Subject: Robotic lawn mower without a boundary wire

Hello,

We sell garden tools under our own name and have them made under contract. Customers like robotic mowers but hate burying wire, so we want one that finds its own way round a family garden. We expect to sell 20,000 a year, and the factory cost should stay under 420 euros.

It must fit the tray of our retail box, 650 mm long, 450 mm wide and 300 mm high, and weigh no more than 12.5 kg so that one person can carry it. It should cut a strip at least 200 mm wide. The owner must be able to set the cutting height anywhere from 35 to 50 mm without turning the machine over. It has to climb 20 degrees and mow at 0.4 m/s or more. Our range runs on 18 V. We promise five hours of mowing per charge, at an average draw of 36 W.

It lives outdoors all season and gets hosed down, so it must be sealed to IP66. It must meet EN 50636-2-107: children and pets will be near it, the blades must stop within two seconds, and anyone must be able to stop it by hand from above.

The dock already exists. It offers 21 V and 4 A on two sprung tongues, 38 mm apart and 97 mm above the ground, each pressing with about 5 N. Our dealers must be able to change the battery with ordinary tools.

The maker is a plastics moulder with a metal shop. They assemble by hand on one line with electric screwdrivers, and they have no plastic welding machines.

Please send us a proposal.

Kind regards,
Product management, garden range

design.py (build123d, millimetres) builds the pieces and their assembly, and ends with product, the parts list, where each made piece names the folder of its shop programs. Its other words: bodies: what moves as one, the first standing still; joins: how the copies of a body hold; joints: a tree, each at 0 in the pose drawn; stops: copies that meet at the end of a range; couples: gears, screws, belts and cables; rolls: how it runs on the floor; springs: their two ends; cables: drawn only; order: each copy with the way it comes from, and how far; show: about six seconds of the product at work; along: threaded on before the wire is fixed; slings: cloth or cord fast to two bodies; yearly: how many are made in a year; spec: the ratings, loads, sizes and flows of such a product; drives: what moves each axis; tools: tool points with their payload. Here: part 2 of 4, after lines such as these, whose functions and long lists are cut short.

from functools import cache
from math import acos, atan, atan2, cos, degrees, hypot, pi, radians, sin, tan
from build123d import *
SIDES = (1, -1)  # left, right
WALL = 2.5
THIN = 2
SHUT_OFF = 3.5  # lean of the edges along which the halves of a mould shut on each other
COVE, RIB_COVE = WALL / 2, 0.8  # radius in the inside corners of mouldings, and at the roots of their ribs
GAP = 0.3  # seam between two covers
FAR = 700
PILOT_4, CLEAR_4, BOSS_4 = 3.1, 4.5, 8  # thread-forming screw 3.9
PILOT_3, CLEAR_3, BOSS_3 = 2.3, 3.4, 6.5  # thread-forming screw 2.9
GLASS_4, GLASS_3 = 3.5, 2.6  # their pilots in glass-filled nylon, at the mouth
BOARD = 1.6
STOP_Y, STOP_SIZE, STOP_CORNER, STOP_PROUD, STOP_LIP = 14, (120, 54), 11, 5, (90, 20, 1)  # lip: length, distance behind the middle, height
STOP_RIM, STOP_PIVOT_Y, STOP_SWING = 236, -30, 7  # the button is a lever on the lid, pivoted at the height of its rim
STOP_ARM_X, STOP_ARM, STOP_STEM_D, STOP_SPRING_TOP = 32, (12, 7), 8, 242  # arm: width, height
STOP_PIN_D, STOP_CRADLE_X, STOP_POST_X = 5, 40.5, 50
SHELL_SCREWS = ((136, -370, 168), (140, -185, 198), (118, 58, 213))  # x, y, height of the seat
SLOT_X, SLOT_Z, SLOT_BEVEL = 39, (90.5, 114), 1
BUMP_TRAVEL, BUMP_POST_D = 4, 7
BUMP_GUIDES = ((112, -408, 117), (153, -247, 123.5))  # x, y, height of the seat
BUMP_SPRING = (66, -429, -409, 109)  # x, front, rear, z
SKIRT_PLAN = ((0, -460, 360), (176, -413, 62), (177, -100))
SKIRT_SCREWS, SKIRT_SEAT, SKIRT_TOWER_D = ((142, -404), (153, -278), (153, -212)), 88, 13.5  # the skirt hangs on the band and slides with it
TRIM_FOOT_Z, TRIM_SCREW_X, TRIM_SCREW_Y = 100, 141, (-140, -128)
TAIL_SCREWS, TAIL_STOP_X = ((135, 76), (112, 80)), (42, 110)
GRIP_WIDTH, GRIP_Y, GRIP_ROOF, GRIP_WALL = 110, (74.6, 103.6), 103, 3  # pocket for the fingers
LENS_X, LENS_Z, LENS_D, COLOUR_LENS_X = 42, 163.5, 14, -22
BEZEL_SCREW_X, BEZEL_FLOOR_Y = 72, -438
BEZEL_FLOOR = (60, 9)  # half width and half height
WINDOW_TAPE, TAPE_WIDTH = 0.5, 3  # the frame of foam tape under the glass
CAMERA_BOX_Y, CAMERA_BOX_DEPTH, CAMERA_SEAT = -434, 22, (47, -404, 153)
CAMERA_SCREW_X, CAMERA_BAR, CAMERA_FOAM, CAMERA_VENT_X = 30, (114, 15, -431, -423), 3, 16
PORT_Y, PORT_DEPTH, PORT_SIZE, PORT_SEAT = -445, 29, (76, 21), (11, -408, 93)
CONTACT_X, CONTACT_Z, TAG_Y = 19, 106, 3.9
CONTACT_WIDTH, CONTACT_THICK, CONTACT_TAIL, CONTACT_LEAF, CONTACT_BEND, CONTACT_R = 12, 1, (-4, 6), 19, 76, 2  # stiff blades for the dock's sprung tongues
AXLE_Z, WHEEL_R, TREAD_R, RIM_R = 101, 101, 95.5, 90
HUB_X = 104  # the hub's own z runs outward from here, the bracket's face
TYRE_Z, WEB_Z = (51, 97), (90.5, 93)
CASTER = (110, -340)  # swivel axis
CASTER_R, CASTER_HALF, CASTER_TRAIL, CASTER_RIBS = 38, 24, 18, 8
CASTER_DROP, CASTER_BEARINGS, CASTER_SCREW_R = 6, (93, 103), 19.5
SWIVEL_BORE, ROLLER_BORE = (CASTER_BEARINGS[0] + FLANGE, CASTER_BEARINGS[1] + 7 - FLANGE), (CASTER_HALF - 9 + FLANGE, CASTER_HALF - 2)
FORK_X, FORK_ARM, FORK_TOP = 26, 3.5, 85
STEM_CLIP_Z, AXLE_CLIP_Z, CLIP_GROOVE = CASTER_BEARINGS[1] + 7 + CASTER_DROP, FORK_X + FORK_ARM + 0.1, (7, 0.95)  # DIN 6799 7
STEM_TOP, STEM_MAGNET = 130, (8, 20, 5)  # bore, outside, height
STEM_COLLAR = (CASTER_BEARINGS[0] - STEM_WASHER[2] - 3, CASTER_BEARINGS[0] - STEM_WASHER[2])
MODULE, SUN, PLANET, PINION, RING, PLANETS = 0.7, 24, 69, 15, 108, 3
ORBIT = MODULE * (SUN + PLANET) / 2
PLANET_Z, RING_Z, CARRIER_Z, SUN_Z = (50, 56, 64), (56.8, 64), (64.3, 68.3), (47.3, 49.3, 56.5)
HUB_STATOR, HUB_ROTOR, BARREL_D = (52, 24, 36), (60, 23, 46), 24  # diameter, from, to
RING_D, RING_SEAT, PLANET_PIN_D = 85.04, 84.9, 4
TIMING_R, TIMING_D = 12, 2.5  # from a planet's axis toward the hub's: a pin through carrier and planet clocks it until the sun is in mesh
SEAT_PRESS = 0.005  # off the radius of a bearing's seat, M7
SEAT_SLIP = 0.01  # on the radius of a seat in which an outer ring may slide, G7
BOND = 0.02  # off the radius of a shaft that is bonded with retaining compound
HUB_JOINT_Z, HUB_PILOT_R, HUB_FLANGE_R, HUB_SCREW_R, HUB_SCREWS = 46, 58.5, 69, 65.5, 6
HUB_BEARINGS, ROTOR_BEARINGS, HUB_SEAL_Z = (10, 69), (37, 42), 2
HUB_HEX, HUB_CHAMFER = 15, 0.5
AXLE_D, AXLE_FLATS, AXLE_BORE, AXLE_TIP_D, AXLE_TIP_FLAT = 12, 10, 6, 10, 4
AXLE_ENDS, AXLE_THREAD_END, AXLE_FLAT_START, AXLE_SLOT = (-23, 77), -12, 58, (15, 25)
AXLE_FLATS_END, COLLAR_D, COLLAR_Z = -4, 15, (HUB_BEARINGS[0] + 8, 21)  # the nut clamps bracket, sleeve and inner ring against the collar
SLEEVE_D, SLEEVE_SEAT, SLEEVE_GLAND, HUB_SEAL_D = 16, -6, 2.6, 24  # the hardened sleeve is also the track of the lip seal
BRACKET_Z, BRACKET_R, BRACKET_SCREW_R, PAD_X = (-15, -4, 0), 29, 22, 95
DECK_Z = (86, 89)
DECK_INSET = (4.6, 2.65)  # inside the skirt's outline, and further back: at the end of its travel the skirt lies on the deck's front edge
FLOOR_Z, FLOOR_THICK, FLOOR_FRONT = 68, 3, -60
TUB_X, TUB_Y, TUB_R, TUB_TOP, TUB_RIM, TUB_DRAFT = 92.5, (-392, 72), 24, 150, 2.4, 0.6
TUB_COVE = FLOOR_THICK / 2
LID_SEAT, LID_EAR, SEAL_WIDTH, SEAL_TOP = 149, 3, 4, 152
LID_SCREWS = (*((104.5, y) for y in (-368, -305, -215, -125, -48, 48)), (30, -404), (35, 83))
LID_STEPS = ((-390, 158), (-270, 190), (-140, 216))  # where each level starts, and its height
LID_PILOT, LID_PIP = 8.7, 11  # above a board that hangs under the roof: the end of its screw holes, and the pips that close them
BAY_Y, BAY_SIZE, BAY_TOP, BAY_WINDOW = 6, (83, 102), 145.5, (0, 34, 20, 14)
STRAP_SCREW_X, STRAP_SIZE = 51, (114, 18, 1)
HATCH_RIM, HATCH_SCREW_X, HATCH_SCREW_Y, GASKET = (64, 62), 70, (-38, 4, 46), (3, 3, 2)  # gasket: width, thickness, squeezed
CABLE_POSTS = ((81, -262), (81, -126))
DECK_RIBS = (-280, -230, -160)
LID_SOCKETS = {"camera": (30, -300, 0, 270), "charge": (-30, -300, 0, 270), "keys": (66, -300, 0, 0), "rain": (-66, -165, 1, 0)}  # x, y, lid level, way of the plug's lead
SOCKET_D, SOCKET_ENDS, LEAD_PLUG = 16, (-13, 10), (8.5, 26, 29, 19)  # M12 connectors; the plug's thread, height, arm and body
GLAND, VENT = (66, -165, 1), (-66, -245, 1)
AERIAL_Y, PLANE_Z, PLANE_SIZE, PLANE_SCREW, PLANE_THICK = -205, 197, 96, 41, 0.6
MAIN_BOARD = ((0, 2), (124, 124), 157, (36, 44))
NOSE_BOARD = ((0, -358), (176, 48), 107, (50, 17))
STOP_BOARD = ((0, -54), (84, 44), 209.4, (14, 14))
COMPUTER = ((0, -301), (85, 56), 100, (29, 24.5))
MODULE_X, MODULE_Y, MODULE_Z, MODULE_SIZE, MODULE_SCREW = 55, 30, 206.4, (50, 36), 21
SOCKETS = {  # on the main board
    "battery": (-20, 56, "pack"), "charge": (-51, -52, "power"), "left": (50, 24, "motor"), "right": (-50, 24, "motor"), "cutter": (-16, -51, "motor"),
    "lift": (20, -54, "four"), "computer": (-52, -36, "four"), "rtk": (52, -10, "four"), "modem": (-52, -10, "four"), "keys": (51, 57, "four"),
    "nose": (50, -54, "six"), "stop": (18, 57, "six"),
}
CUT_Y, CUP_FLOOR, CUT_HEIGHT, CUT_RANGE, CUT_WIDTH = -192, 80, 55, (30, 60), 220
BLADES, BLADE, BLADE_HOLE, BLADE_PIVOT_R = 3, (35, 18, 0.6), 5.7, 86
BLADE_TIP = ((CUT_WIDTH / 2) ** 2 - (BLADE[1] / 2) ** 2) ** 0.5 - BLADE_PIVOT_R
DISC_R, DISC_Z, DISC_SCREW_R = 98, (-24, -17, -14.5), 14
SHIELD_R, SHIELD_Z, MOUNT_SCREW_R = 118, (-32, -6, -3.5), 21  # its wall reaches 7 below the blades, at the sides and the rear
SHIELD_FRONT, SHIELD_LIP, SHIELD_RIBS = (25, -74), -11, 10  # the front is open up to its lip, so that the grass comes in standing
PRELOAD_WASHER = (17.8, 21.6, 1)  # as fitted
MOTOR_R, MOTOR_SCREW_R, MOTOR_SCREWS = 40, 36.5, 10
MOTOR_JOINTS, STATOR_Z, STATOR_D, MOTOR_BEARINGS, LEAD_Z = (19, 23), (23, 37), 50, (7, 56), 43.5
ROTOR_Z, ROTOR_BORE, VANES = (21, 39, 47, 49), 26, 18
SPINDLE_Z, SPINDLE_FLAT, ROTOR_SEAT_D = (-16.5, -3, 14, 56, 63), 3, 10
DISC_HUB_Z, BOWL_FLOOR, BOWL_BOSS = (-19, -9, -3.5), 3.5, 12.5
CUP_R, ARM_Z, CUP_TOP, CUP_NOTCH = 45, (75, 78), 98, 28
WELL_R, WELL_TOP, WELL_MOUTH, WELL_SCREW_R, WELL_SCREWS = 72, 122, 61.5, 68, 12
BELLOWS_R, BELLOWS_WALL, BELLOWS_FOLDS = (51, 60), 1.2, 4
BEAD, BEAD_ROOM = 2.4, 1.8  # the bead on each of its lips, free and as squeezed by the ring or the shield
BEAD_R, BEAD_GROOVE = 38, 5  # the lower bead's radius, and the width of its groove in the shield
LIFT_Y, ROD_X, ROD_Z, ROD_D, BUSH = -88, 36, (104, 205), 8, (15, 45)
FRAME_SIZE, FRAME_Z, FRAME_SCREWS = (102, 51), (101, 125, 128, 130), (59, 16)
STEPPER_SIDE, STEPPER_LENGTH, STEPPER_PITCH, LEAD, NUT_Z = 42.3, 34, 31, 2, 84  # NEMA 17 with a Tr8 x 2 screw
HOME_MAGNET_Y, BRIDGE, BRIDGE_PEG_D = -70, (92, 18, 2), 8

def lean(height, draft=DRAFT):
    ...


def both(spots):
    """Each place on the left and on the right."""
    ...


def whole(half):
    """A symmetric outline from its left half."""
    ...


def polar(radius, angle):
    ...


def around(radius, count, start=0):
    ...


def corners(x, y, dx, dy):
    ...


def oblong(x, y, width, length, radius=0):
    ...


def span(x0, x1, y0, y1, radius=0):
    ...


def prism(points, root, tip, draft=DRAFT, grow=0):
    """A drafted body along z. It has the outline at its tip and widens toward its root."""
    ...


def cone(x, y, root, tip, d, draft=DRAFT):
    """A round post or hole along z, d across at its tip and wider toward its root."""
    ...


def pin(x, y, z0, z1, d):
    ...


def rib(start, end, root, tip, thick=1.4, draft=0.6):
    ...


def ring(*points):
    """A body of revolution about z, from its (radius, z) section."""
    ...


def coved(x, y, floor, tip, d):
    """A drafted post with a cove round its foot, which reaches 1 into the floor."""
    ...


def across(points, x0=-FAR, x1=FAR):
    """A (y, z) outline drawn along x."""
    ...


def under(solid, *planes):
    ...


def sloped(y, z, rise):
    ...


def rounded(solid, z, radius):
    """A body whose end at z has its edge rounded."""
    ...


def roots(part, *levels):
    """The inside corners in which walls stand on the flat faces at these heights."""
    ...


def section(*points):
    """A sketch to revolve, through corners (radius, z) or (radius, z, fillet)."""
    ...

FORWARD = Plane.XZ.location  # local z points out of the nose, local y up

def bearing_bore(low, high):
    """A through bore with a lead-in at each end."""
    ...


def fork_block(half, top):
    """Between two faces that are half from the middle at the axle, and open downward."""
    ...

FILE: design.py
def make_caster_fork():
    y, z, outer = CASTER_TRAIL, CASTER_R, FORK_X + FORK_ARM
    side = [(-15, FORK_TOP + 1), (-14, FORK_TOP - 9), (y - 11, z - 12, 7), (y + 11, z - 12, 7), (y + 13, FORK_TOP + 1)]
    arch = [(y - 9.6, z - 11), (y - 9.2, z + 13, 8), (y + 9.2, z + 13, 8), (y + 9.6, z - 11), (y + 7.7, z - 11), (y + 7.3, z + 11, 6), (y - 7.3, z + 11, 6), (y - 7.7, z - 11)]
    with BuildPart() as fork:
        add(fork_block(outer, FORK_TOP))
        add(fork_block(outer + 1.5, FORK_TOP).intersect(across(arch)))
        add(fork_block(FORK_X, FORK_TOP - FORK_ARM), mode=Mode.SUBTRACT)
        add(across(side), mode=Mode.INTERSECT)
        add([cone(0, 0, FORK_TOP, STEM_COLLAR[0], 14.5), cone(0, 0, FORK_TOP - 1, FORK_TOP - 8, 14.5)])  # stem boss
        add(pin(0, 0, FORK_TOP - 8, CASTER_BEARINGS[0], 7.9), mode=Mode.SUBTRACT)
        add(pin(y, z, -FAR, FAR, 7.9).moved(Plane.YZ.location), mode=Mode.SUBTRACT)
    return fork.part


def stem_line():
    foot, (low, high), top = FORK_TOP - 8, STEM_COLLAR, STEM_TOP
    return [(0, foot), (3.5, foot), (3.98, foot + 1), (3.98, low), (6, low), (6, high), (3.98, high), (3.98, top - 0.5), (3.5, top), (0, top)]


def caster_axle_line():
    half = AXLE_CLIP_Z
    return [(0, -half - 2.5), (5, -half - 2.5), (5.5, -half - 2), (5.5, -half), (3.98, -half), (3.98, half + 2), (3.5, half + 2.5), (0, half + 2.5)]


def grooved(line, z):
    d, width = CLIP_GROOVE
    with BuildPart() as shaft:
        revolve(section(*line), Axis.Z)
        revolve(section((d / 2, z), (d, z), (d, z + width), (d / 2, z + width)), Axis.Z, mode=Mode.SUBTRACT)
    return shaft.part


def make_caster_stem():
    return grooved(stem_line(), STEM_CLIP_Z)


def make_caster_axle():
    return grooved(caster_axle_line(), AXLE_CLIP_Z)


# ---------------------------------------------------------------- Hub motor

def teeth(count, z, tip=1.0, root=1.25, play=0.05):
    """The face of an involute spur gear, 20 degrees, with a tooth on +x. play thins each flank."""
    pitch = MODULE * count / 2
    base, involute = pitch * cos(radians(20)), lambda angle: tan(angle) - angle
    half = lambda r: degrees(pi / 2 / count - play / pitch + involute(radians(20)) - involute(acos(min(base / r, 1))))
    radii = (pitch - root * MODULE, pitch, pitch + tip * MODULE)
    flanks = [[Vector(*polar(r, k * 360 / count + way * half(r)), z) for r in radii[::-way]] for k in range(count) for way in (-1, 1)]
    return Face(Wire([edge for flank, following in zip(flanks, flanks[1:] + flanks[:1]) for edge in (Edge.make_three_point_arc(*flank), Edge.make_line(flank[-1], following[0]))]))


def ring_teeth(z):
    return teeth(RING, z, tip=1.25, root=0.7, play=-0.05)


def d_bore(d, flat, z0, z1):
    return under(pin(0, 0, z0, z1, d), Plane((0, flat, 0), z_dir=(0, 1, 0)))


def tapped_hole(d, core, thread, depth):
    """A blind hole from z = 0 upward, with the drill's point."""
    return ring((0, 0), (d / 2, 0), (d / 2, thread), (core / 2, thread), (core / 2, depth), (0, depth + core / 2 / tan(radians(59))))


def make_hub_axle():
    (start, end), step, r, tip, (low, high), collar = AXLE_ENDS, ROTOR_BEARINGS[0], AXLE_D / 2, AXLE_TIP_D / 2 - BOND, COLLAR_Z, COLLAR_D / 2
    with BuildPart() as axle:
        revolve(section((0, end), (tip - 0.5, end), (tip, end - 0.5), (tip, step), (r - BOND - 0.5, step), (r - BOND, step - 0.5), (r - BOND, high), (collar, high), (collar, low), (r, low),
                        (r, start + 1), (r - 1, start), (0, start)), Axis.Z)
        add(ring((0, start), (AXLE_BORE / 2, start), (AXLE_BORE / 2, AXLE_SLOT[1] - 2), (0, AXLE_SLOT[1] - 2 + AXLE_BORE / 2 / tan(radians(70)))), mode=Mode.SUBTRACT)
        add([prism(span(-r, r, side * AXLE_FLATS / 2, side * AXLE_D), start, AXLE_FLATS_END, 0) for side in SIDES], mode=Mode.SUBTRACT)
        add(prism(span(-r, r, AXLE_TIP_FLAT, AXLE_D), AXLE_FLAT_START, end, 0), mode=Mode.SUBTRACT)
        with BuildSketch(Plane.XZ):  # the leads leave here
            with Locations((0, sum(AXLE_SLOT) / 2)):
                SlotOverall(AXLE_SLOT[1] - AXLE_SLOT[0], 5, rotation=90)
        extrude(amount=-collar, mode=Mode.SUBTRACT)
    return axle.part


def make_axle_bracket():
    (end, seat, back), sleeve = BRACKET_Z, SLEEVE_D / 2
    with BuildPart() as bracket:
        revolve(section((0, end), (9.7, end), (9.9, seat), (11.8, seat), (11.9, seat + 1.5), (14.3, seat + 1.5), (14.4, seat), (BRACKET_R, seat), (BRACKET_R - 0.2, back),
                        (sleeve + 2, back), (sleeve + 1.6, back - 0.4), (sleeve + 1.55, back - SLEEVE_GLAND), (sleeve + 0.2, back - SLEEVE_GLAND), (sleeve + 0.1, SLEEVE_SEAT), (0, SLEEVE_SEAT)), Axis.Z)
        add(prism(oblong(0, 0, AXLE_D + 0.1, AXLE_FLATS + 0.1, 2.5), end, SLEEVE_SEAT, 0), mode=Mode.SUBTRACT)
        add([cone(x, y, seat, back, CLEAR_4, 2) for x, y in around(BRACKET_SCREW_R, 4, 45)], mode=Mode.SUBTRACT)
    return bracket.part


def make_hub_cover():
    face, seat, pilot, can = HUB_JOINT_Z, HUB_BEARINGS[0], HUB_PILOT_R - 0.03, HUB_ROTOR[0] / 2 + 1
    with BuildPart() as cover:
        revolve(section((HUB_SEAL_D / 2, 1.5), (14.5, 1.5), (15, seat - WALL, 1), (can + 1, seat - WALL), (can + WALL, seat - 1), (can + 3.6, face - 4.5), (can + 5, face - 3), (HUB_FLANGE_R - HUB_CHAMFER, face - 3),
                        (HUB_FLANGE_R, face - 3 + HUB_CHAMFER), (HUB_FLANGE_R, face), (pilot, face), (pilot, face + 1.5), (pilot - 0.5, face + 2), (pilot - WALL, face + 2), (pilot - 3, face), (can + 2, face),
                        (can + 1.1, face - 1), (can, seat + 1), (can - 1, seat), (17.5, seat, 1), (17, seat + 8), (14.5, seat + 8), (14 - SEAT_PRESS, seat + 7.5), (14 - SEAT_PRESS, seat), (HUB_SEAL_D / 2, seat)), Axis.Z)
        add([pin(x, y, face - 3, face, CLEAR_3) for x, y in around(HUB_SCREW_R, HUB_SCREWS)], mode=Mode.SUBTRACT)
    return cover.part


def make_hub_shell():
    face, pilot, (low, high), seat, bore = HUB_JOINT_Z, HUB_PILOT_R, RING_Z, HUB_BEARINGS[1], RING_SEAT / 2
    with BuildPart() as shell:
        revolve(section((pilot + 0.4, face), (pilot + 1.3, face), (pilot + 1.4, face + 1.15), (pilot + 3.3, face + 1.15), (pilot + 3.4, face), (HUB_FLANGE_R, face),
                        (HUB_FLANGE_R - 0.2, face + 5), (pilot + 3.2, face + 5, 1), (pilot + 2.8, low + 1.5), (pilot + 1.5, low + WALL), (bore + 3.2, low + WALL, 1), (bore + 2.8, high + WALL),
                        (42, high + WALL, 1), (41.6, seat + 3), (16.5, seat + 3, 1), (16, seat + 11.5), (0, seat + 11.5), (0, seat + 9), (10, seat + 9), (10.1, seat + 8), (13 - SEAT_PRESS, seat + 8),
                        (13 - SEAT_PRESS, seat + 1), (13.5, seat + 0.5), (38.7, seat + 0.5, 1), (39, high), (bore, high), (bore, low + 0.5), (bore + 0.5, low), (pilot - 0.7, low, 0.6),
                        (pilot - 0.45, face + 3), (pilot, face + 3), (pilot, face + 0.4)), Axis.Z)
        add(prism(around(HUB_HEX / 3 ** 0.5, 6), seat + 11.5, WEB_Z[0], 0.6, -0.02))
        add(tapped_hole(5, 4.2, 7.8, 9).moved(Pos(Z=WEB_Z[0]) * Rot(Y=180)), mode=Mode.SUBTRACT)
        add([pin(x, y, face, face + 5, 3) for x, y in around(HUB_SCREW_R, HUB_SCREWS)], mode=Mode.SUBTRACT)
    return shell.part


SUN_SEAT = 19 / 2 - SEAT_PRESS  # 6800 bearings


def make_sun_gear():
    floor, shoulder, end = SUN_Z
    with BuildPart() as sun:
        revolve(section((SUN_SEAT, ROTOR_BEARINGS[0]), (BARREL_D / 2 - BOND, ROTOR_BEARINGS[0]), (BARREL_D / 2 - BOND, shoulder), (0, shoulder), (0, floor), (SUN_SEAT, floor)), Axis.Z)
        extrude(teeth(SUN, shoulder), end - shoulder, (0, 0, 1))
        add(pin(0, 0, floor, end, AXLE_TIP_D + 0.6), mode=Mode.SUBTRACT)
    return sun.part


PLANET_RECESS = (9, 42)  # between these diameters


def make_planet_gear():
    """Oil in its pores lubricates the pin. The timing hole lies opposite a tooth that both rows share."""
    low, step, high = PLANET_Z
    with BuildPart() as planet:
        extrude(teeth(PLANET, low), step - low, (0, 0, 1))
        extrude(teeth(PINION, step), high - step, (0, 0, 1))
        add(pin(0, 0, low, step - WALL, PLANET_RECESS[1]).cut(pin(0, 0, low, step, PLANET_RECESS[0])), mode=Mode.SUBTRACT)
        add([pin(0, 0, low, high, PLANET_PIN_D + 0.08), pin(-TIMING_R, 0, low, step, TIMING_D)], mode=Mode.SUBTRACT)
    return planet.part


def make_ring_gear():
    low, high = RING_Z
    with BuildPart() as gear:
        add(pin(0, 0, low, high, RING_D))
        extrude(ring_teeth(low), high - low, (0, 0, 1), mode=Mode.SUBTRACT)
    return gear.part


def carrier_plan():
    lobe, waist = ORBIT + 4.2, 15
    tip = lambda turn, way: tuple(Vector(lobe, way * 5.5).rotate(Axis.Z, turn))[:2]
    return [corner for k in range(PLANETS) for turn in [k * 360 / PLANETS] for corner in ((*tip(turn, -1), 4), (*tip(turn, 1), 4), (*polar(waist, turn + 180 / PLANETS), 15))]


def make_planet_carrier():
    low, high = CARRIER_Z
    with BuildPart() as carrier:
        add(prism(carrier_plan(), low, high, 0))
        add(pin(0, 0, AXLE_FLAT_START, HUB_BEARINGS[1], 15))
        add(d_bore(AXLE_TIP_D, AXLE_TIP_FLAT + 0.03, AXLE_FLAT_START, HUB_BEARINGS[1]), mode=Mode.SUBTRACT)
        add([pin(x, y, low, high, PLANET_PIN_D - 0.03) for x, y in around(ORBIT, PLANETS)], mode=Mode.SUBTRACT)
        add([pin(x, y, low, high, TIMING_D) for x, y in around(ORBIT - TIMING_R, PLANETS)], mode=Mode.SUBTRACT)
    return carrier.part


def planet_pin_line():
    head, end, r = PLANET_Z[0] - 0.2, CARRIER_Z[1], PLANET_PIN_D / 2
    return [(0, head - 1.3), (3.2, head - 1.3), (3.5, head - 1), (3.5, head), (r, head), (r, end - 0.4), (r - 0.3, end), (0, end)]


def make_planet_pin():
    with BuildPart() as part:
        revolve(section(*planet_pin_line()), Axis.Z)
    return part.part


# ---------------------------------------------------------------- Chassis

def pilot_hole(x, y, mouth, floor, d):
    return cone(x, y, mouth, floor, d - 2 * lean(floor - mouth, 0.5), 0.5)


def board_screws(board):
    return corners(*board[0], *board[3])


def tub_plan(front=TUB_Y[0], radius=TUB_R):
    return whole([(TUB_X, front, radius), (TUB_X, TUB_Y[1], TUB_R)])


def tub_room(grow=0):
    """The sealed room: shallow over the cutter, deep between the wheels."""
    return [prism(plan, TUB_TOP, floor - grow, TUB_DRAFT, grow - TUB_RIM / 2 - lean(TUB_TOP - floor + grow, TUB_DRAFT))
            for plan, floor in ((tub_plan(), DECK_Z[1]), (tub_plan(FLOOR_FRONT, 5), FLOOR_Z + FLOOR_THICK))]


def bay(grow=0):
    return prism(oblong(0, BAY_Y, *BAY_SIZE, 4), FLOOR_Z, BAY_TOP + grow, grow=grow)


def well(grow=0):
    return cone(0, CUT_Y, DECK_Z[0], WELL_TOP - WALL + grow, 2 * (WELL_R + grow))


def well_screws():
    return [(x, CUT_Y + y) for x, y in around(WELL_SCREW_R, WELL_SCREWS)]


def hatch_screws():
    return both((HATCH_SCREW_X, y) for y in HATCH_SCREW_Y)


def frame_screws():
    return corners(0, LIFT_Y, *FRAME_SCREWS)


def on_wall(x, y, out=0):
    """The point of the sealed wall that is nearest to a lid screw, moved outward."""
    return (TUB_X + out, y) if x > TUB_X else (x, TUB_Y[0] - out if y < 0 else TUB_Y[1] + out)


def posts():
    """Hollow posts on the deck: place, top, diameter there, and the pilot hole."""
    return ([(x, y, LID_SEAT, 9, GLASS_4) for x, y in both(LID_SCREWS)] + [(x, y, z, 9, GLASS_4) for x, y, z in both([CAMERA_SEAT])]
            + [(x, y, z, 10, GLASS_4) for x, y, z in both(BUMP_GUIDES)])


def grip_plan():
    (front, rear), x = GRIP_Y, GRIP_WIDTH / 2
    return whole([(x, front), (x, rear, 6)])


def tub_underside(grow=0):
    """The hollows that open downward: well, bay, grip, posts, shell towers and the room for the lower caster bearings."""
    low = DECK_Z[0]
    hollows = ((well(grow), WELL_TOP - WALL), (bay(grow), BAY_TOP), (prism(grip_plan(), FLOOR_Z, GRIP_ROOF + grow, grow=grow), GRIP_ROOF))
    return ([rounded(hollow, roof + grow, COVE + grow) for hollow, roof in hollows]
            + [cone(x, y, low, z - 13 + grow, d - 4.6 + grow) for x, y, z, d, _ in posts()]
            + [cone(x, y, low, z - WALL + grow, 9 + 2 * grow) for x, y, z in both(SHELL_SCREWS)]
            + [cone(x, y, low, SWIVEL_BORE[0] + grow, 25.4 + grow) for x, y in both([CASTER])])


def rear_box():
    low = DECK_Z[0]
    return prism(tub_plan(FLOOR_FRONT, 5), low, FLOOR_Z, grow=TUB_RIM / 2 + lean(TUB_TOP - low, TUB_DRAFT) - lean(low - FLOOR_Z))


def on_side(side, solids):
    return [solid.moved(Plane((0, 0, AXLE_Z), x_dir=(0, 1, 0), z_dir=(side, 0, 0)).location) for solid in solids]


def axle_pad(side):
    """A land for the O-ring and four bosses for the inserts, on a round pad."""
    face = HUB_X + BRACKET_Z[1]
    bosses = [solid for k in range(4) for solid in (cone(*polar(BRACKET_SCREW_R, 45 + 90 * k), PAD_X, face, 10), rib(polar(14, 45 + 90 * k), polar(18, 45 + 90 * k), PAD_X, face, 3))]
    return on_side(side, [pin(0, 0, TUB_X, PAD_X, 2 * BRACKET_R + 2), cone(0, 0, PAD_X, face, 31), *bosses])


def axle_holes(side):
    """The inserts' holes are blind: only the axle passes the wall."""
    face = HUB_X + BRACKET_Z[1]
    return on_side(side, [cone(0, 0, HUB_X, TUB_X - 3, 20, 0.6), *(pin(x, y, face - 7, HUB_X, 5) for x, y in around(BRACKET_SCREW_R, 4, 45))])

def skirt_slots():
    """The skirt's towers slide in these and stop at their ends, so that the deck takes a blow; the front one is open to the deck's edge."""
    (x, y), *flank = SKIRT_SCREWS
    half, end = SKIRT_TOWER_D / 2 + 0.5, BUMP_TRAVEL + SKIRT_TOWER_D / 2 + 0.04
    plans = [span(x - half, x + 50, y - 50, y + end, half - 0.2), *(span(x - half, x + half, y - half, y + end, half - 0.2) for x, y in flank)]
    return [prism([(side * x, y, r) for x, y, r in plan], *DECK_Z, 0) for plan in plans for side in SIDES]


def make_tub():
    low, top = DECK_Z
    floor, rim_x = FLOOR_Z + FLOOR_THICK, LID_SCREWS[0][0] + 8
    spring_x, spring_front, spring_rear, spring_z = BUMP_SPRING
    with BuildPart() as tub:
        # deck, sealed wall and the deep box between the wheels
        add(under(prism(whole(SKIRT_PLAN), low, top, 0, -DECK_INSET[0]).moved(Pos(Y=DECK_INSET[1])), Plane((0, TRIM_SCREW_Y[1] + 8, 0), z_dir=(0, 1, 0))))
        add([prism(span(-rim_x, rim_x, -130, -38, 4), low, top, 0), prism(whole([(141, 39, 6), (142, 82, 5), (0, 96)]), low, top, 0)])
        add(skirt_slots(), mode=Mode.SUBTRACT)
        add([prism(grip_plan(), low, GRIP_ROOF + WALL, grow=GRIP_WALL), prism(grip_plan(), low, FLOOR_Z, grow=GRIP_WALL + lean(GRIP_ROOF + WALL - low) - lean(low - FLOOR_Z))])
        add([prism(tub_plan(), low, TUB_TOP, TUB_DRAFT, TUB_RIM / 2), rear_box()])
        add(axle_pad(1) + axle_pad(-1))
        add([rounded(room, z, TUB_COVE) for room, z in zip(tub_room(), (top, floor))], mode=Mode.SUBTRACT)
        # cutter well, battery bay, towers and posts
        add([well(WALL), rounded(bay(WALL), BAY_TOP + WALL, COVE + WALL)] + [cone(x, y, low, z, d) for x, y, z, d, _ in posts()])
        fillet(roots(tub.part, floor, top, GRIP_ROOF + WALL) + [edge for edge in roots(tub.part, low) if edge.center().Y < GRIP_Y[0]], COVE)
        add([coved(x, y, top, z, 13.6) for x, y, z in both(SHELL_SCREWS)] + [coved(x, y, top, SWIVEL_BORE[1], 28.2) for x, y in both([CASTER])])
        ties = [((x, y), on_wall(x, y), LID_SEAT - 3) for x, y in LID_SCREWS]
        ties += [((TUB_X, y), (138, y), top + 14) for y in DECK_RIBS] + [((TUB_X, CASTER[1]), (CASTER[0] - 12.5, CASTER[1]), CASTER_BEARINGS[1] + 5)]
        ties += [((x - 1, y), (x - 7, y), WELL_TOP + 14) for x, y in CABLE_POSTS] + [((x, y - 9), (x, y + 16), z - 2) for x, y, z in BUMP_GUIDES]
        ties += [((spring_x + 5.4 * way, spring_front - 2), (spring_x + 5.4 * way, spring_rear + 1), spring_z + 5) for way in SIDES]  # the bumper spring's trough
        ties += [((spring_x, spring_front), (spring_x, spring_rear + 1), spring_z - 4.1), ((spring_x - 5.4, spring_rear + 0.76), (spring_x + 5.4, spring_rear + 0.76), spring_z + 5)]
        add([rib((side * a[0], a[1]), (side * b[0], b[1]), top, z) for a, b, z in ties for side in SIDES])
        add([cone(x, y, z, z + WALL + 0.3, BUMP_POST_D, 0) for x, y, z in both(BUMP_GUIDES)])
        # bosses: place, root, tip, diameter, pilot hole and its depth
        bosses = [(x, y, top, FRAME_Z[0], BOSS_4, GLASS_4, 11.5) for x, y in frame_screws()]
        bosses += [(x, y, top, board[2], BOSS_3, GLASS_3, board[2] - top) for board in (NOSE_BOARD, COMPUTER) for x, y in board_screws(board)]
        bosses += [(x, y, BAY_TOP + WALL, MAIN_BOARD[2], BOSS_3, GLASS_3, 9) for x, y in board_screws(MAIN_BOARD)]
        bosses += [(side * TRIM_SCREW_X, y, top, TRIM_FOOT_Z - 1.1, BOSS_4, GLASS_4, TRIM_FOOT_Z - 1.1 - low) for side in SIDES for y in TRIM_SCREW_Y]
        bosses += [(x, y, low, low - 9, BOSS_4, GLASS_4, top + 9 - low) for x, y in both(TAIL_SCREWS)]
        bosses += [(x, y, top, z, BOSS_3, GLASS_3, z - low) for x, y, z in both([PORT_SEAT])]
        add([cone(x, y, root, tip, d) for x, y, root, tip, d, _, _ in bosses]
            + [cone(x, y, floor, FLOOR_Z + 11, 10) for x, y in hatch_screws()] + [cone(side * STRAP_SCREW_X, BAY_Y, floor, FLOOR_Z + 15.5, BOSS_4) for side in SIDES])
        add(tub_underside(), mode=Mode.SUBTRACT)
        add([cone(x, y, WELL_TOP - WALL, WELL_TOP - 13, BOSS_3 + 1.6) for x, y in well_screws()])
        holes = [pilot_hole(x, y, tip, tip + (depth if tip < root else -depth), pilot) for x, y, root, tip, _, pilot, depth in bosses]
        holes += [pilot_hole(x, y, z + WALL + 0.3, z - 13, pilot) for x, y, z, _, pilot in posts()]
        holes += [pin(x, y, z - WALL, z, CLEAR_4) for x, y, z in both(SHELL_SCREWS)] + [pilot_hole(x, y, WELL_TOP, WELL_TOP - 10.5, GLASS_3) for x, y in well_screws()]
        holes += [pin(x, y, FLOOR_Z, FLOOR_Z + 8.5, 5) for x, y in hatch_screws()] + [pilot_hole(side * STRAP_SCREW_X, BAY_Y, FLOOR_Z, FLOOR_Z + 13, GLASS_4) for side in SIDES]
        holes += [bearing_bore(*SWIVEL_BORE).moved(Pos(x, y)) for x, y in both([CASTER])]
        holes += [pin(0, CUT_Y, WELL_TOP - WALL, WELL_TOP, 2 * WELL_MOUTH), prism(oblong(*BAY_WINDOW, 3), BAY_TOP, BAY_TOP + WALL, 0)]
        add(holes + axle_holes(1) + axle_holes(-1), mode=Mode.SUBTRACT)
    return tub.part


def lid_dome(inset=0):
    edge = -SEAL_WIDTH / 2 - GAP - inset
    return [prism(tub_plan(y if level else TUB_Y[0], 14 if level else TUB_R), LID_SEAT, z - inset, 2, edge - lean(z - inset - LID_SEAT, 2)) for level, (y, z) in enumerate(LID_STEPS)]


def module_screws():
    return [(x + way * MODULE_SCREW, y) for x, y in both([(MODULE_X, MODULE_Y)]) for way in SIDES]


def hanging_screws():
    """Of the boards under the lid's roof, with the height of each seat."""
    return [(x, y, z + BOARD) for places, z in ((board_screws(STOP_BOARD), STOP_BOARD[2]), (module_screws(), MODULE_Z)) for x, y in places]


STOP_POST_TOP = STOP_RIM + STOP_PIN_D / 2 + 0.1
STOP_PEG_TOP = STOP_RIM - (STOP_Y - STOP_PIVOT_Y + STOP_STEM_D / 2) * sin(radians(STOP_SWING))  # the button's stems come down on it


def lid_post_cores(grow=0):
    """The hollows in the stop button's spring pegs and pivot posts, open to the inside."""
    places = ((STOP_ARM_X, STOP_Y, STOP_PEG_TOP - WALL, 4.5), (STOP_POST_X, STOP_PIVOT_Y, STOP_POST_TOP - 12.5, 3))
    return [cone(x, y, LID_STEPS[2][1] - WALL - grow, z + grow, d + 2 * grow) for x, y, z, d in both(places)]


def make_lid():
    groove, middle, top = SEAL_WIDTH / 2 + GAP, LID_STEPS[1][1], LID_STEPS[2][1]
    roof, pivot = top - WALL, STOP_PIVOT_Y
    with BuildPart() as lid:
        add(prism(tub_plan(), LID_SEAT, SEAL_TOP + WALL, grow=groove + WALL))
        for level, (_, z) in zip(lid_dome(), LID_STEPS):
            add(rounded(level, z, COVE + WALL if z >= middle else THIN))
        fillet(roots(lid.part, SEAL_TOP + WALL, LID_STEPS[0][1], middle), COVE)
        for x, y in LID_SCREWS:
            inward = on_wall(x, y, 3.5)
            for side in SIDES:
                add([pin(side * x, y, LID_SEAT, LID_SEAT + LID_EAR, 11), rib((side * x, y), (side * inward[0], inward[1]), LID_SEAT, LID_SEAT + LID_EAR, 11, 0)])
        for level, (_, z) in zip(lid_dome(WALL), LID_STEPS):
            add(rounded(level, z - WALL, COVE), mode=Mode.SUBTRACT)
        add(prism(tub_plan(), LID_SEAT, SEAL_TOP, grow=groove).cut(prism(tub_plan(), SEAL_TOP, LID_SEAT, grow=-groove)), mode=Mode.SUBTRACT)
        hanging, standing = hanging_screws(), corners(0, AERIAL_Y, PLANE_SCREW, PLANE_SCREW)
        add([cone(x, y, roof, seat, BOSS_3) for x, y, seat in hanging] + [cone(x, y, middle, PLANE_Z, BOSS_3) for x, y in standing])
        add([cone(x, y, top, seat + LID_PIP, BOSS_3) for x, y, seat in hanging])
        add([pilot_hole(x, y, seat, seat + LID_PILOT, GLASS_3) for x, y, seat in hanging] + [pilot_hole(x, y, PLANE_Z, middle, GLASS_3) for x, y in standing], mode=Mode.SUBTRACT)
        for side in SIDES:  # the stop button's spring pegs, cradles and posts for the keeper washers
            cradle, post = side * STOP_CRADLE_X, side * STOP_POST_X
            add([cone(side * STOP_ARM_X, STOP_Y, top, STOP_PEG_TOP, STOP_STEM_D + 1), cone(post, pivot, top, STOP_POST_TOP, 7)])
            add([rib((cradle, pivot - 6), (cradle, pivot + 6), top, STOP_POST_TOP, THIN), rib((cradle, pivot), (post, pivot), top, STOP_RIM - STOP_PIN_D)])
            add([prism(oblong(cradle, pivot, 5, STOP_PIN_D + 0.2), STOP_POST_TOP, STOP_RIM - STOP_PIN_D / 2 - 0.1), pilot_hole(post, pivot, STOP_POST_TOP, STOP_POST_TOP - 10, GLASS_3)], mode=Mode.SUBTRACT)
        add(lid_post_cores(), mode=Mode.SUBTRACT)
        peg, nose = BRIDGE_PEG_D / 2, ROD_Z[1] - 4  # steadies the tops of the guide rods
        add(ring((1.5, roof), (1.8, nose), (peg - 1.2, nose), (peg, ROD_Z[1] - 1), (peg + 0.15, roof)).moved(Pos(0, LIFT_Y)))
        add([pin(x, y, LID_SEAT, LID_SEAT + LID_EAR, CLEAR_4) for x, y in both(LID_SCREWS)], mode=Mode.SUBTRACT)
        add([pin(x, y, LID_STEPS[level][1] - WALL, LID_STEPS[level][1], 12.2) for x, y, level in (GLAND, VENT)], mode=Mode.SUBTRACT)
        add([pin(x, y, LID_STEPS[level][1] - WALL, LID_STEPS[level][1], SOCKET_D + 0.2) for x, y, level, _ in LID_SOCKETS.values()], mode=Mode.SUBTRACT)
    return lid.part


def seal_plan(grow):
    return span(-TUB_X - grow, TUB_X + grow, TUB_Y[0] - grow, TUB_Y[1] + grow, TUB_R + grow)


def make_lid_seal():
    """Closed-cell foam, drawn free: the tub's wall presses a third of the way into it."""
    with BuildPart() as seal:
        add(prism(seal_plan(SEAL_WIDTH / 2), 0, SEAL_TOP - LID_SEAT, 0))
        add(prism(seal_plan(-SEAL_WIDTH / 2), 0, SEAL_TOP - LID_SEAT, 0), mode=Mode.SUBTRACT)
    return seal.part


def hatch_plan(inset=0):
    return oblong(0, BAY_Y, 2 * (HATCH_RIM[0] - inset), 2 * (HATCH_RIM[1] - inset), 9 - inset)


def make_battery_hatch():
    face = FLOOR_Z - GASKET[2]
    with BuildPart() as hatch:
        add([prism(hatch_plan(), face, face - WALL, 0), prism(hatch_plan(GASKET[0] - 2), face, face - 12, 2)])
        add([prism(span(x - 8 * (x > 0) - 5.5 * (x < 0), x + 8 * (x < 0) + 5.5 * (x > 0), y - 5.5, y + 5.5, 3), face, face - WALL, 0) for x, y in hatch_screws()])
        add([cone(x, y, face, FLOOR_Z, 9) for x, y in hatch_screws()])
        hollows = ((face, face - 3), (face - 12, face - 3 - WALL))  # the rim keeps the gasket even
        add([rounded(prism(hatch_plan(GASKET[0] + 0.5), mouth, floor, 2), floor, COVE) for mouth, floor in hollows], mode=Mode.SUBTRACT)
        add([cone(x, y, FLOOR_Z, face - WALL, CLEAR_4) for x, y in hatch_screws()], mode=Mode.SUBTRACT)
    return hatch.part


def make_hatch_gasket():
    """Closed-cell foam, drawn free: the hatch's bosses set how far it is squeezed."""
    with BuildPart() as gasket:
        add(prism(hatch_plan(), 0, GASKET[1], 0))
        add(prism(hatch_plan(GASKET[0]), 0, GASKET[1], 0), mode=Mode.SUBTRACT)
    return gasket.part


def flat_plate(plan, thick, holes, d):
    with BuildPart() as plate:
        add(prism(plan, 0, thick, 0))
        with Locations(*holes):
            Hole(d / 2)
    return plate.part


STRAP = (oblong(0, 0, *STRAP_SIZE[:2], 4), STRAP_SIZE[2], both([(STRAP_SCREW_X, 0)]), CLEAR_4)
LIFT_BRIDGE = (oblong(0, 0, *BRIDGE[:2], 5), BRIDGE[2], both([(ROD_X, 0)]), CLEAR_4)
BRIDGE_SLOT = oblong(0, 0, BRIDGE_PEG_D + 4, BRIDGE_PEG_D + 0.3, 4)  # for the lid's peg
GROUND_PLANE = (oblong(0, 0, PLANE_SIZE, PLANE_SIZE, 7), PLANE_THICK, corners(0, 0, PLANE_SCREW, PLANE_SCREW), CLEAR_3)


def make_battery_strap():
    return flat_plate(*STRAP)


def make_lift_bridge():
    with BuildPart() as bridge:
        add(flat_plate(*LIFT_BRIDGE))
        add(prism(BRIDGE_SLOT, 0, BRIDGE[2], 0), mode=Mode.SUBTRACT)
    return bridge.part


def make_ground_plane():
    return flat_plate(*GROUND_PLANE)


def foot_holes(seat, d):
    return [cone(x, y, z - 1, z + WALL + 0.5, d - 0.2) for x, y, z in both([seat])]


def rear_feet(seat, d, root):
    """Two feet on the back of a box that is moulded fore and aft."""
    x, y, z = seat
    feet = [prism(span(side * x - 6, side * x + 6, z + lean(5, 0.5), z + WALL), root, -y - 5, 0.5).moved(FORWARD) for side in SIDES]
    return [foot.cut(hole) for foot, hole in zip(feet, foot_holes(seat, d))]


def camera_plan(grow=0):
    x, z = BEZEL_FLOOR[0] - 0.5 + grow, BEZEL_FLOOR[1] - 0.5 + grow
    return oblong(0, LENS_Z, 2 * x, 2 * z, z - 1)


def make_camera_housing():
    front, back, seat = -CAMERA_BOX_Y, -CAMERA_BOX_Y - CAMERA_BOX_DEPTH, -CAMERA_BAR[3]
    narrower = lambda z: -lean(front - z)
    with BuildPart() as housing:
        add(prism(camera_plan(THIN), front, back, grow=narrower(back)).moved(FORWARD))
        add(prism(oblong(0, LENS_Z, 2 * BEZEL_SCREW_X + 10, 11, 5), front, front - WALL, 0).moved(FORWARD))
        add([cone(side * BEZEL_SCREW_X, LENS_Z, front, front - 9, BOSS_3).moved(FORWARD) for side in SIDES])
        add(rear_feet(CAMERA_SEAT, CLEAR_4, front))
        add(rounded(prism(camera_plan(), front, back + THIN, grow=narrower(back + THIN)), back + THIN, THIN / 2).moved(FORWARD), mode=Mode.SUBTRACT)
        add([cone(side * CAMERA_SCREW_X, LENS_Z, back + THIN, seat, BOSS_3).moved(FORWARD) for side in SIDES])
        add([cone(side * x, LENS_Z, z, z - 9, PILOT_3 - 0.1, 0.5).moved(FORWARD) for side in SIDES for x, z in ((CAMERA_SCREW_X, seat), (BEZEL_SCREW_X, front))], mode=Mode.SUBTRACT)
        add([pin(x, LENS_Z, back, back + THIN, d).moved(FORWARD) for x, d in ((0, 6), (CAMERA_VENT_X, 3))], mode=Mode.SUBTRACT)
    return housing.part


def make_camera_gasket():
    """Closed-cell foam, drawn free: the bezel presses a third of the way into it."""
    with BuildPart() as gasket:
        add(prism(camera_plan(THIN), 0, CAMERA_FOAM, 0))
        add(prism(camera_plan(-1), 0, CAMERA_FOAM, 0), mode=Mode.SUBTRACT)
    return gasket.part


def window_plan(inset=0):
    x, z = BEZEL_FLOOR
    return oblong(0, 0, 2 * (x - GAP - inset), 2 * (z - GAP - inset), z - 1 - inset)


def make_window_tape():
    """Double-sided acrylic foam: it seals the glass to the bezel and lets the two grow differently."""
    with BuildPart() as tape:
        add(prism(window_plan(), 0, WINDOW_TAPE, 0))
        add(prism(window_plan(TAPE_WIDTH), 0, WINDOW_TAPE, 0), mode=Mode.SUBTRACT)
    return tape.part


def port_plan(grow=0):
    return oblong(0, sum(SLOT_Z) / 2, PORT_SIZE[0] + 2 * grow, PORT_SIZE[1] + 2 * grow, 3 + grow)


def make_charging_port():
    front, back, middle = -PORT_Y, -PORT_Y - PORT_DEPTH, sum(SLOT_Z) / 2
    with BuildPart() as port:
        add(prism(port_plan(THIN), front, back, grow=-lean(PORT_DEPTH)).moved(FORWARD))
        add(rear_feet(PORT_SEAT, CLEAR_3, back + 1))
        add(rounded(prism(port_plan(), front, back + THIN, grow=-lean(PORT_DEPTH - THIN)), back + THIN, THIN / 2).moved(FORWARD), mode=Mode.SUBTRACT)
        add(rib((0, middle - PORT_SIZE[1] / 2 - 0.5), (0, middle + PORT_SIZE[1] / 2 + 0.5), back + THIN, front - 3, 1.6).moved(FORWARD))  # keeps the poles apart
        fillet(port.edges(Select.NEW).filter_by(lambda edge: edge.center().Y > PORT_Y + 4), RIB_COVE)
        add([pin(side * CONTACT_X, CONTACT_Z, back, back + THIN, CLEAR_3).moved(FORWARD) for side in SIDES], mode=Mode.SUBTRACT)
    return port.part


def make_charging_contact():
    (bend, end), t, r, angle = CONTACT_TAIL, CONTACT_THICK, CONTACT_R, CONTACT_BEND
    on_bend = lambda radius, turn: (bend - radius * sin(radians(turn)), t + r - radius * cos(radians(turn)))
    leaf = Vector(-cos(radians(angle)), sin(radians(angle))) * CONTACT_LEAF
    with BuildPart() as contact:
        with BuildSketch(Plane.YZ):
            with BuildLine():
                Polyline(on_bend(r + t, 0), (end, 0), (end, t), on_bend(r, 0))
                for radius in (r, r + t):
                    ThreePointArc(*(on_bend(radius, turn) for turn in (0, angle / 2, angle)))
                Polyline(on_bend(r, angle), Vector(on_bend(r, angle)) + leaf, Vector(on_bend(r + t, angle)) + leaf, on_bend(r + t, angle))
            make_face()
        extrude(amount=CONTACT_WIDTH / 2, both=True)
        Hole(CLEAR_3 / 2)
    return contact.part


def circuit_board(board, radius):
    (x, y), size, _, _ = board
    return flat_plate(oblong(0, 0, *size, radius), BOARD, [(a - x, b - y) for a, b in board_screws(board)], 3.2)


def make_main_board():
    x, y, width, length = BAY_WINDOW
    with BuildPart() as board:
        add(circuit_board(MAIN_BOARD, 4))
        add(prism(oblong(x, y - MAIN_BOARD[0][1], width, length, 3), 0, BOARD, 0), mode=Mode.SUBTRACT)  # the pack's lead comes up here
        with Locations(*[(x, y - MAIN_BOARD[0][1]) for x, y, kind in SOCKETS.values() if kind == "power"]):
            with GridLocations(3.96, 0, 3, 1):  # JST VH pins
                Hole(0.85)
    return board.part


def make_nose_board():
    return circuit_board(NOSE_BOARD, 10)


def make_stop_board():
    return circuit_board(STOP_BOARD, 4)


# ---------------------------------------------------------------- Cutter motor: lower housing, flanged ring, vaned rotor and bolted cap

def make_motor_bowl():
    top, seat = MOTOR_JOINTS[0], MOTOR_BEARINGS[0]
    with BuildPart() as bowl:
        revolve(section((9, -WALL), (13.3, -WALL), (13.45, 0), (25.2, 0), (25.3, 1.15), (27.2, 1.15), (27.3, 0), (29, 0), (30, 1), (30.5, top - 5, 1), (MOTOR_R - 0.2, top - 5), (MOTOR_R, top),
                        (28.4, top), (28, top - 0.4), (28, top - 3), (27.6, top - 3), (27.1, BOWL_FLOOR + 1), (26.1, BOWL_FLOOR), (14.6, BOWL_FLOOR, 1), (14, seat + 7), (11.4, seat + 7),
                        (11 + SEAT_SLIP, seat + 6.6), (11 + SEAT_SLIP, seat), (9, seat)), Axis.Z)
        add([cone(x, y, BOWL_FLOOR, BOWL_BOSS, 8, 2) for x, y in around(MOUNT_SCREW_R, 4, 45)])
        add([tapped_hole(4, 3.3, 7.5, 8.7).moved(Pos(x, y)) for x, y in around(MOUNT_SCREW_R, 4, 45)], mode=Mode.SUBTRACT)
        add([pin(x, y, top - 5, top, 3) for x, y in around(MOTOR_SCREW_R, MOTOR_SCREWS)], mode=Mode.SUBTRACT)
    return bowl.part


def make_stator_ring():
    (low, high), (seat, end), bore = MOTOR_JOINTS, STATOR_Z, STATOR_D / 2 + 0.025
    with BuildPart() as part:
        revolve(section((bore - 1.2, low - 2), (27.6, low - 2), (27.97, low - 1.6), (27.97, low), (MOTOR_R, low), (MOTOR_R, high), (33.3, high), (33.3, high - 1.15), (31.3, high - 1.15),
                        (31.3, high), (30.47, high), (30.47, high + 1.6), (30.1, high + 2), (28.4, high + 2, 0.6), (28, end + 1), (bore + 0.5, end + 1), (bore, end + 0.5), (bore, seat),
                        (bore - 1.2, seat)), Axis.Z)
        add([pin(x, y, low, high, CLEAR_3) for x, y in around(MOTOR_SCREW_R, MOTOR_SCREWS)], mode=Mode.SUBTRACT)
    return part.part


def make_motor_cap():
    low, seat = MOTOR_JOINTS[1], MOTOR_BEARINGS[1]
    floor = seat + 7 + PRELOAD_WASHER[2]
    with BuildPart() as cap:
        revolve(section((30.9, low), (MOTOR_R, low), (MOTOR_R - 0.2, low + 4), (33.2, low + 4), (32.3, seat + 2), (30.8, seat + 3.5), (14.4, seat + 3.5, 1), (14, floor + 2.5), (13, floor + 3.5),
                        (0, floor + 3.5), (0, floor + 1), (8.4, floor + 1), (8.5, floor), (11 + SEAT_SLIP, floor), (11 + SEAT_SLIP, seat - 0.5), (11.5, seat - 1), (14, seat - 1), (14.2, seat + 1, 1),
                        (28.5, seat + 1), (29.5, seat), (30.2, low + 3), (30.5, low + 3), (30.5, low + 0.4)), Axis.Z)
        add([pin(x, y, low, low + 4, CLEAR_3) for x, y in around(MOTOR_SCREW_R, MOTOR_SCREWS)], mode=Mode.SUBTRACT)
        add(pin(0, LEAD_Z, -25, -MOTOR_R, 6).moved(FORWARD), mode=Mode.SUBTRACT)
    return cap.part


def make_vaned_rotor():
    (low, shoulder, disc, top), r = ROTOR_Z, ROTOR_BORE / 2 - BOND
    with BuildPart() as rotor:
        revolve(section((ROTOR_SEAT_D / 2, low), (7.2, low), (7.7, low + 8, 0.8), (9.9, low + 8, 0.8), (10.4, low), (r - 0.4, low), (r, low + 0.4), (r, shoulder), (14.2, shoulder), (14.5, disc, 1), (27.5, disc),
                        (27.5, top), (10.6, top), (10.1, top - 8, 0.8), (7.7, top - 8, 0.8), (7.2, top), (ROTOR_SEAT_D / 2, top)), Axis.Z)
        add([rib(polar(16, k * 360 / VANES), polar(26.5, k * 360 / VANES + 18), top, top + 5, 1.2, 2) for k in range(VANES)])
    return rotor.part


def make_spindle():
    (end, flat, low, high, top), r = SPINDLE_Z, ROTOR_SEAT_D / 2 - BOND
    with BuildPart() as spindle:
        revolve(section((2, end), (3.5, end), (4, end + 0.5), (4, low), (r - 0.3, low), (r, low + 0.3), (r, high - 0.5), (r - 0.4, high), (4, high), (4, top - 0.5), (3.5, top), (0, top),
                        (0, end + 12.6), (1.65, end + 12), (1.65, end + 10), (2, end + 10)), Axis.Z)
        add(prism(span(-5, 5, SPINDLE_FLAT, 5), end, flat, 0), mode=Mode.SUBTRACT)
    return spindle.part


# ---------------------------------------------------------------- Cutter and lift

def make_disc_hub():
    """The screw clamps its floor on the spindle's end; the flat drives it."""
    (low, flange, top), seat = DISC_HUB_Z, DISC_Z[2]
    with BuildPart() as hub:
        add([pin(0, 0, low, seat, 13), pin(0, 0, seat, flange, 37), pin(0, 0, seat, top, 16)])
        add([d_bore(8.04, SPINDLE_FLAT + 0.03, SPINDLE_Z[0], top), pin(0, 0, low, top, 4.3)], mode=Mode.SUBTRACT)
        add([pin(x, y, seat, flange, 4) for x, y in around(DISC_SCREW_R, 3, 60)], mode=Mode.SUBTRACT)
    return hub.part


def disc_line(lift=0):
    low, centre, _ = DISC_Z
    return [(0, centre + lift), (24, centre + lift), (58, low + lift), (DISC_R, low + lift)]


def make_cutting_disc():
    low, centre, top = DISC_Z
    with BuildPart() as disc:
        revolve(section(*disc_line(), *disc_line(WALL)[::-1]), Axis.Z)
        add([cone(x, y, low + WALL, low + 8.5, 10) for x, y in around(BLADE_PIVOT_R, BLADES)])
        add([rib(polar(56, k * 60), polar(BLADE_PIVOT_R - 4 if k % 2 == 0 else DISC_R - 4, k * 60), low + 2, low + 7) for k in range(2 * BLADES)])
        add([pin(x, y, low, low + 8.5, 5) for x, y in around(BLADE_PIVOT_R, BLADES)], mode=Mode.SUBTRACT)
        add([pin(0, 0, centre, top, 13.1)] + [pin(x, y, centre, top, CLEAR_4) for x, y in around(DISC_SCREW_R, 3, 60)], mode=Mode.SUBTRACT)
    return disc.part


BLADE_PLAN, BLADE_BEVEL = span(BLADE_TIP - BLADE[0], BLADE_TIP, -BLADE[1] / 2, BLADE[1] / 2, 0.5), 15


def make_blade():
    _, width, thick = BLADE
    with BuildPart() as blade:
        add(flat_plate(BLADE_PLAN, thick, [(0, 0)], BLADE_HOLE))
        for side in SIDES:
            split(bisect_by=sloped(side * width / 2, 0.05, -side * tan(radians(BLADE_BEVEL))), keep=Keep.BOTTOM)
    return blade.part


def shield_body(inset=0):
    (low, _, top), (bow_x, corner_y) = SHIELD_Z, SHIELD_FRONT
    plan = whole([(bow_x, -SHIELD_R, 60), (SHIELD_R, corner_y, 8), (SHIELD_R, SHIELD_R, SHIELD_R - 6)])
    return prism(plan, low, top - inset, grow=lean(inset) - inset)


def shield_mouth():
    half = CUT_WIDTH / 2 + 1
    return prism(span(-half, half, -SHIELD_R - 5, SHIELD_FRONT[1] + 10), SHIELD_Z[0], SHIELD_LIP, SHUT_OFF)


def make_blade_shield():
    (_, low, top), floor, half = SHIELD_Z, -WALL - BEAD_ROOM, BEAD_GROOVE / 2
    with BuildPart() as shield:
        add(rounded(shield_body(), top, COVE + WALL))
        add(rounded(shield_body(WALL), low, COVE), mode=Mode.SUBTRACT)
        add(shield_mouth(), mode=Mode.SUBTRACT)
        for k in range(SHIELD_RIBS):
            add(rib(polar(32, k * 360 / SHIELD_RIBS), polar(SHIELD_R + 25, k * 360 / SHIELD_RIBS), low + 1, SHIELD_LIP + 0.5, 1.6).intersect(shield_body(WALL / 2)))
        add(pin(0, 0, top, -WALL, 68))  # sets how far the bellows' lip is squeezed
        add(ring((BEAD_R - half, top), (BEAD_R - half + 0.2, floor), (BEAD_R + half - 0.2, floor), (BEAD_R + half, top)), mode=Mode.SUBTRACT)
        add([cone(0, 0, low, -WALL, 18)] + [cone(x, y, low, -WALL, CLEAR_4) for x, y in around(MOUNT_SCREW_R, 4, 45)], mode=Mode.SUBTRACT)
    return shield.part


def bush_places():
    return both([(ROD_X, LIFT_Y - CUT_Y)])


def make_motor_cup():
    (low, high), y, magnet = ARM_Z, LIFT_Y - CUT_Y, HOME_MAGNET_Y - CUT_Y
    top = low + BUSH[1]
    with BuildPart() as cup:
        add([rounded(cone(0, 0, high, -WALL, 2 * (CUP_R + WALL)), -WALL, COVE + WALL), pin(0, 0, low, high, 2 * CUP_R + 14)])
        add(prism(whole([(CUP_R + 5, 0), (ROD_X + 12, y + 12, 10), (14, y + 12, 4), (8, magnet + 6.5, 3)]), low, high, 0))
        add([cone(x, y, high, top, BUSH[0] + 4.6, 0.6) for x, y in bush_places()])
        add(cone(0, 0, high, CUP_TOP, 2 * (CUP_R + WALL) + 3))  # the collar and two webs tie the cup to the bushes
        add([under(rib((x, 25), (x, y - 8.5), high, top - 5, THIN), sloped(25, CUP_TOP - 1, 0.07)) for x, y in bush_places()])
        fillet(cup.edges(Select.NEW).filter_by(lambda edge: abs((edge % 0.5).Z) > 0.9), THIN / 2)
        fillet(roots(cup.part, low, high), COVE)
        add([coved(0, y, high, NUT_Z, 15), cone(0, magnet, high, high + 3, 11.5)])
        add([coved(side * 8, y, high, NUT_Z, 6) for side in SIDES])
        add([rounded(cone(0, 0, CUP_TOP, 0, 2 * CUP_R), 0, COVE), prism(span(-CUP_NOTCH, CUP_NOTCH, 0, CUP_R + 10), CUP_TOP, high)], mode=Mode.SUBTRACT)
        add([pin(x, y, low, top, BUSH[0] + 0.05) for x, y in bush_places()] + [cone(0, y, NUT_Z, low, 10.5), pin(0, magnet, high, high + 3, 8.1)], mode=Mode.SUBTRACT)
        add([pilot_hole(side * 8, y, NUT_Z, low, GLASS_3) for side in SIDES], mode=Mode.SUBTRACT)
        add([pin(0, 0, -WALL, 0, 27.1)] + [pin(x, y, -WALL, 0, CLEAR_4) for x, y in around(MOUNT_SCREW_R, 4, 45)], mode=Mode.SUBTRACT)
    return cup.part


def bellows_line(out=0):
    """The folds from the cup's floor up to the well's rim, moved outward by out."""
    (root, crest), low, high, steps = BELLOWS_R, -WALL, WELL_TOP - CUP_FLOOR, 2 * BELLOWS_FOLDS
    return [((crest if k % 2 else root) + out, low + (high - low) * k / steps) for k in range(steps + 1)]

def make_bellows():
    t, low, high, edge = BELLOWS_WALL, -WALL, WELL_TOP - CUP_FLOOR, WELL_MOUTH + 2.5
    bead = [(edge, high), (edge, high + t), (edge - 0.6, high + BEAD), (edge - 1.8, high + BEAD), (edge - 2.4, high + t)]  # drawn free
    lower_bead = [(BEAD_R - 1.2, low - t), (BEAD_R - 0.6, low - BEAD), (BEAD_R + 0.6, low - BEAD), (BEAD_R + 1.2, low - t)]
    with BuildPart() as bellows:
        revolve(section((35, low - t), *lower_bead, (BELLOWS_R[0] + t / 2, low - t), *bellows_line(t * 0.9), *bead, (BELLOWS_R[0] - t * 0.9, high + t), *bellows_line(-t * 0.9)[::-1], (35, low)), Axis.Z)
    return bellows.part


def make_bellows_ring():
    inner, step, outer = BELLOWS_R[0] + 2, WELL_MOUTH + 3, WELL_R + 1.5
    with BuildPart() as part:
        revolve(section((inner, BEAD_ROOM), (step, BEAD_ROOM), (step, 0), (outer, 0), (outer - 0.05, BEAD_ROOM + WALL), (inner + 0.05, BEAD_ROOM + WALL)), Axis.Z)
        add([cone(x, y, BEAD_ROOM + WALL, 0, CLEAR_3) for x, y in around(WELL_SCREW_R, WELL_SCREWS)], mode=Mode.SUBTRACT)
    return part.part


def frame_body(inset=0):
    low, under_side, top, _ = FRAME_Z
    return prism(oblong(0, 0, *FRAME_SIZE, 5), low, top - 1.2 * inset, grow=-lean(top - low) - inset)


def make_lift_frame():
    low, under_side, top, collar = FRAME_Z
    with BuildPart() as frame:
        add([rounded(frame_body(), top, COVE + WALL), prism(oblong(0, 0, 2 * FRAME_SCREWS[0] + 12, FRAME_SIZE[1] + 2 * THIN, 5), low, low + WALL, 0)])
        add(rounded(frame_body(WALL), under_side, COVE), mode=Mode.SUBTRACT)
        add([solid for side in SIDES for solid in (cone(side * ROD_X, 0, under_side, ROD_Z[0] - WALL, 14), cone(side * ROD_X, 0, top, collar, 18.5))])
        fillet(roots(frame.part, low + WALL, under_side, top), COVE)
        add([rib((x, -FRAME_SIZE[1] / 2 + 1.5), (x, FRAME_SIZE[1] / 2 - 1.5), under_side, ROD_Z[0], 1.6) for x in (ROD_X, -ROD_X)])
        fillet(frame.edges(Select.NEW).filter_by(lambda edge: edge.center().Z > ROD_Z[0] + 1), RIB_COVE)
        add([solid for side in SIDES for solid in (pin(side * ROD_X, 0, ROD_Z[0], collar, ROD_D + 0.05), pin(side * ROD_X, 0, ROD_Z[0] - WALL, ROD_Z[0], CLEAR_4))], mode=Mode.SUBTRACT)
        add([cone(side * ROD_X, 0, collar, collar - 3, ROD_D + 0.05, 12) for side in SIDES], mode=Mode.SUBTRACT)
        add([pin(0, 0, under_side, top, 22.2)] + [pin(x, y, under_side, top, CLEAR_3) for x, y in corners(0, 0, STEPPER_PITCH / 2, STEPPER_PITCH / 2)], mode=Mode.SUBTRACT)
        add([pin(x, y, low, low + WALL, CLEAR_4) for x, y in corners(0, 0, *FRAME_SCREWS)], mode=Mode.SUBTRACT)
    return frame.part


def make_guide_rod():
    length, r = ROD_Z[1] - ROD_Z[0], ROD_D / 2
    end = [(0, 12.6), (1.65, 12), (1.65, 10), (2, 10), (2, 0), (r - 0.5, 0), (r, 0.5)]
    with BuildPart() as rod:
        revolve(section(*end, *((x, length - z) for x, z in end[::-1])), Axis.Z)
    return rod.part


BUMPER_SPRING = (0.8, 8, 9, 26, BUMP_SPRING[2] - BUMP_SPRING[1])  # wire, outside, coils, free and fitted length
STOP_SPRING = (0.8, 12, 8, 33, STOP_SPRING_TOP - LID_STEPS[2][1])
CASTER_SPRING = (1, 17, 3, 15.5, STEM_COLLAR[1] - FORK_TOP)


def coil_spring(wire, outer, coils, free, fitted):
    with BuildPart() as spring:
        revolve(section((outer / 2 - wire, 0), (outer / 2, 0), (outer / 2, fitted), (outer / 2 - wire, fitted)), Axis.Z)
    return spring.part


def make_bumper_spring():
    return coil_spring(*BUMPER_SPRING)


def make_stop_spring():
    return coil_spring(*STOP_SPRING)


def make_caster_spring():
    return coil_spring(*CASTER_SPRING)


# ---------------------------------------------------------------- Bought parts

def turned(*points):
    with BuildPart() as part:
        revolve(section(*points), Axis.Z)
    return part.part


def hexagon(flats, z0, z1):
    return prism(around(flats / 3 ** 0.5, 6), z0, z1, 0)


def make_sleeve(bore, outer, length):
    """Washers, spacers, bushes and ring magnets."""
    return turned((bore / 2, 0), (outer / 2, 0), (outer / 2, length), (bore / 2, length))


def make_tapping_screw(d, length):
    head, high = {2.9: (5.5, 2.4), 3.9: (7.4, 3.2)}[d]
    with BuildPart() as screw:
        revolve(section((0, -length), (0.1 * d, -length), (d / 2, 0.8 * d - length), (d / 2, 0), (head / 2, 0), (head / 2, 0.58 * high), (0.33 * head, high), (0, high)), Axis.Z)
        with Locations((0, 0, high)):
            Box(0.55 * head, 0.12 * head, high, mode=Mode.SUBTRACT)
            Box(0.12 * head, 0.55 * head, high, mode=Mode.SUBTRACT)
    return screw.part
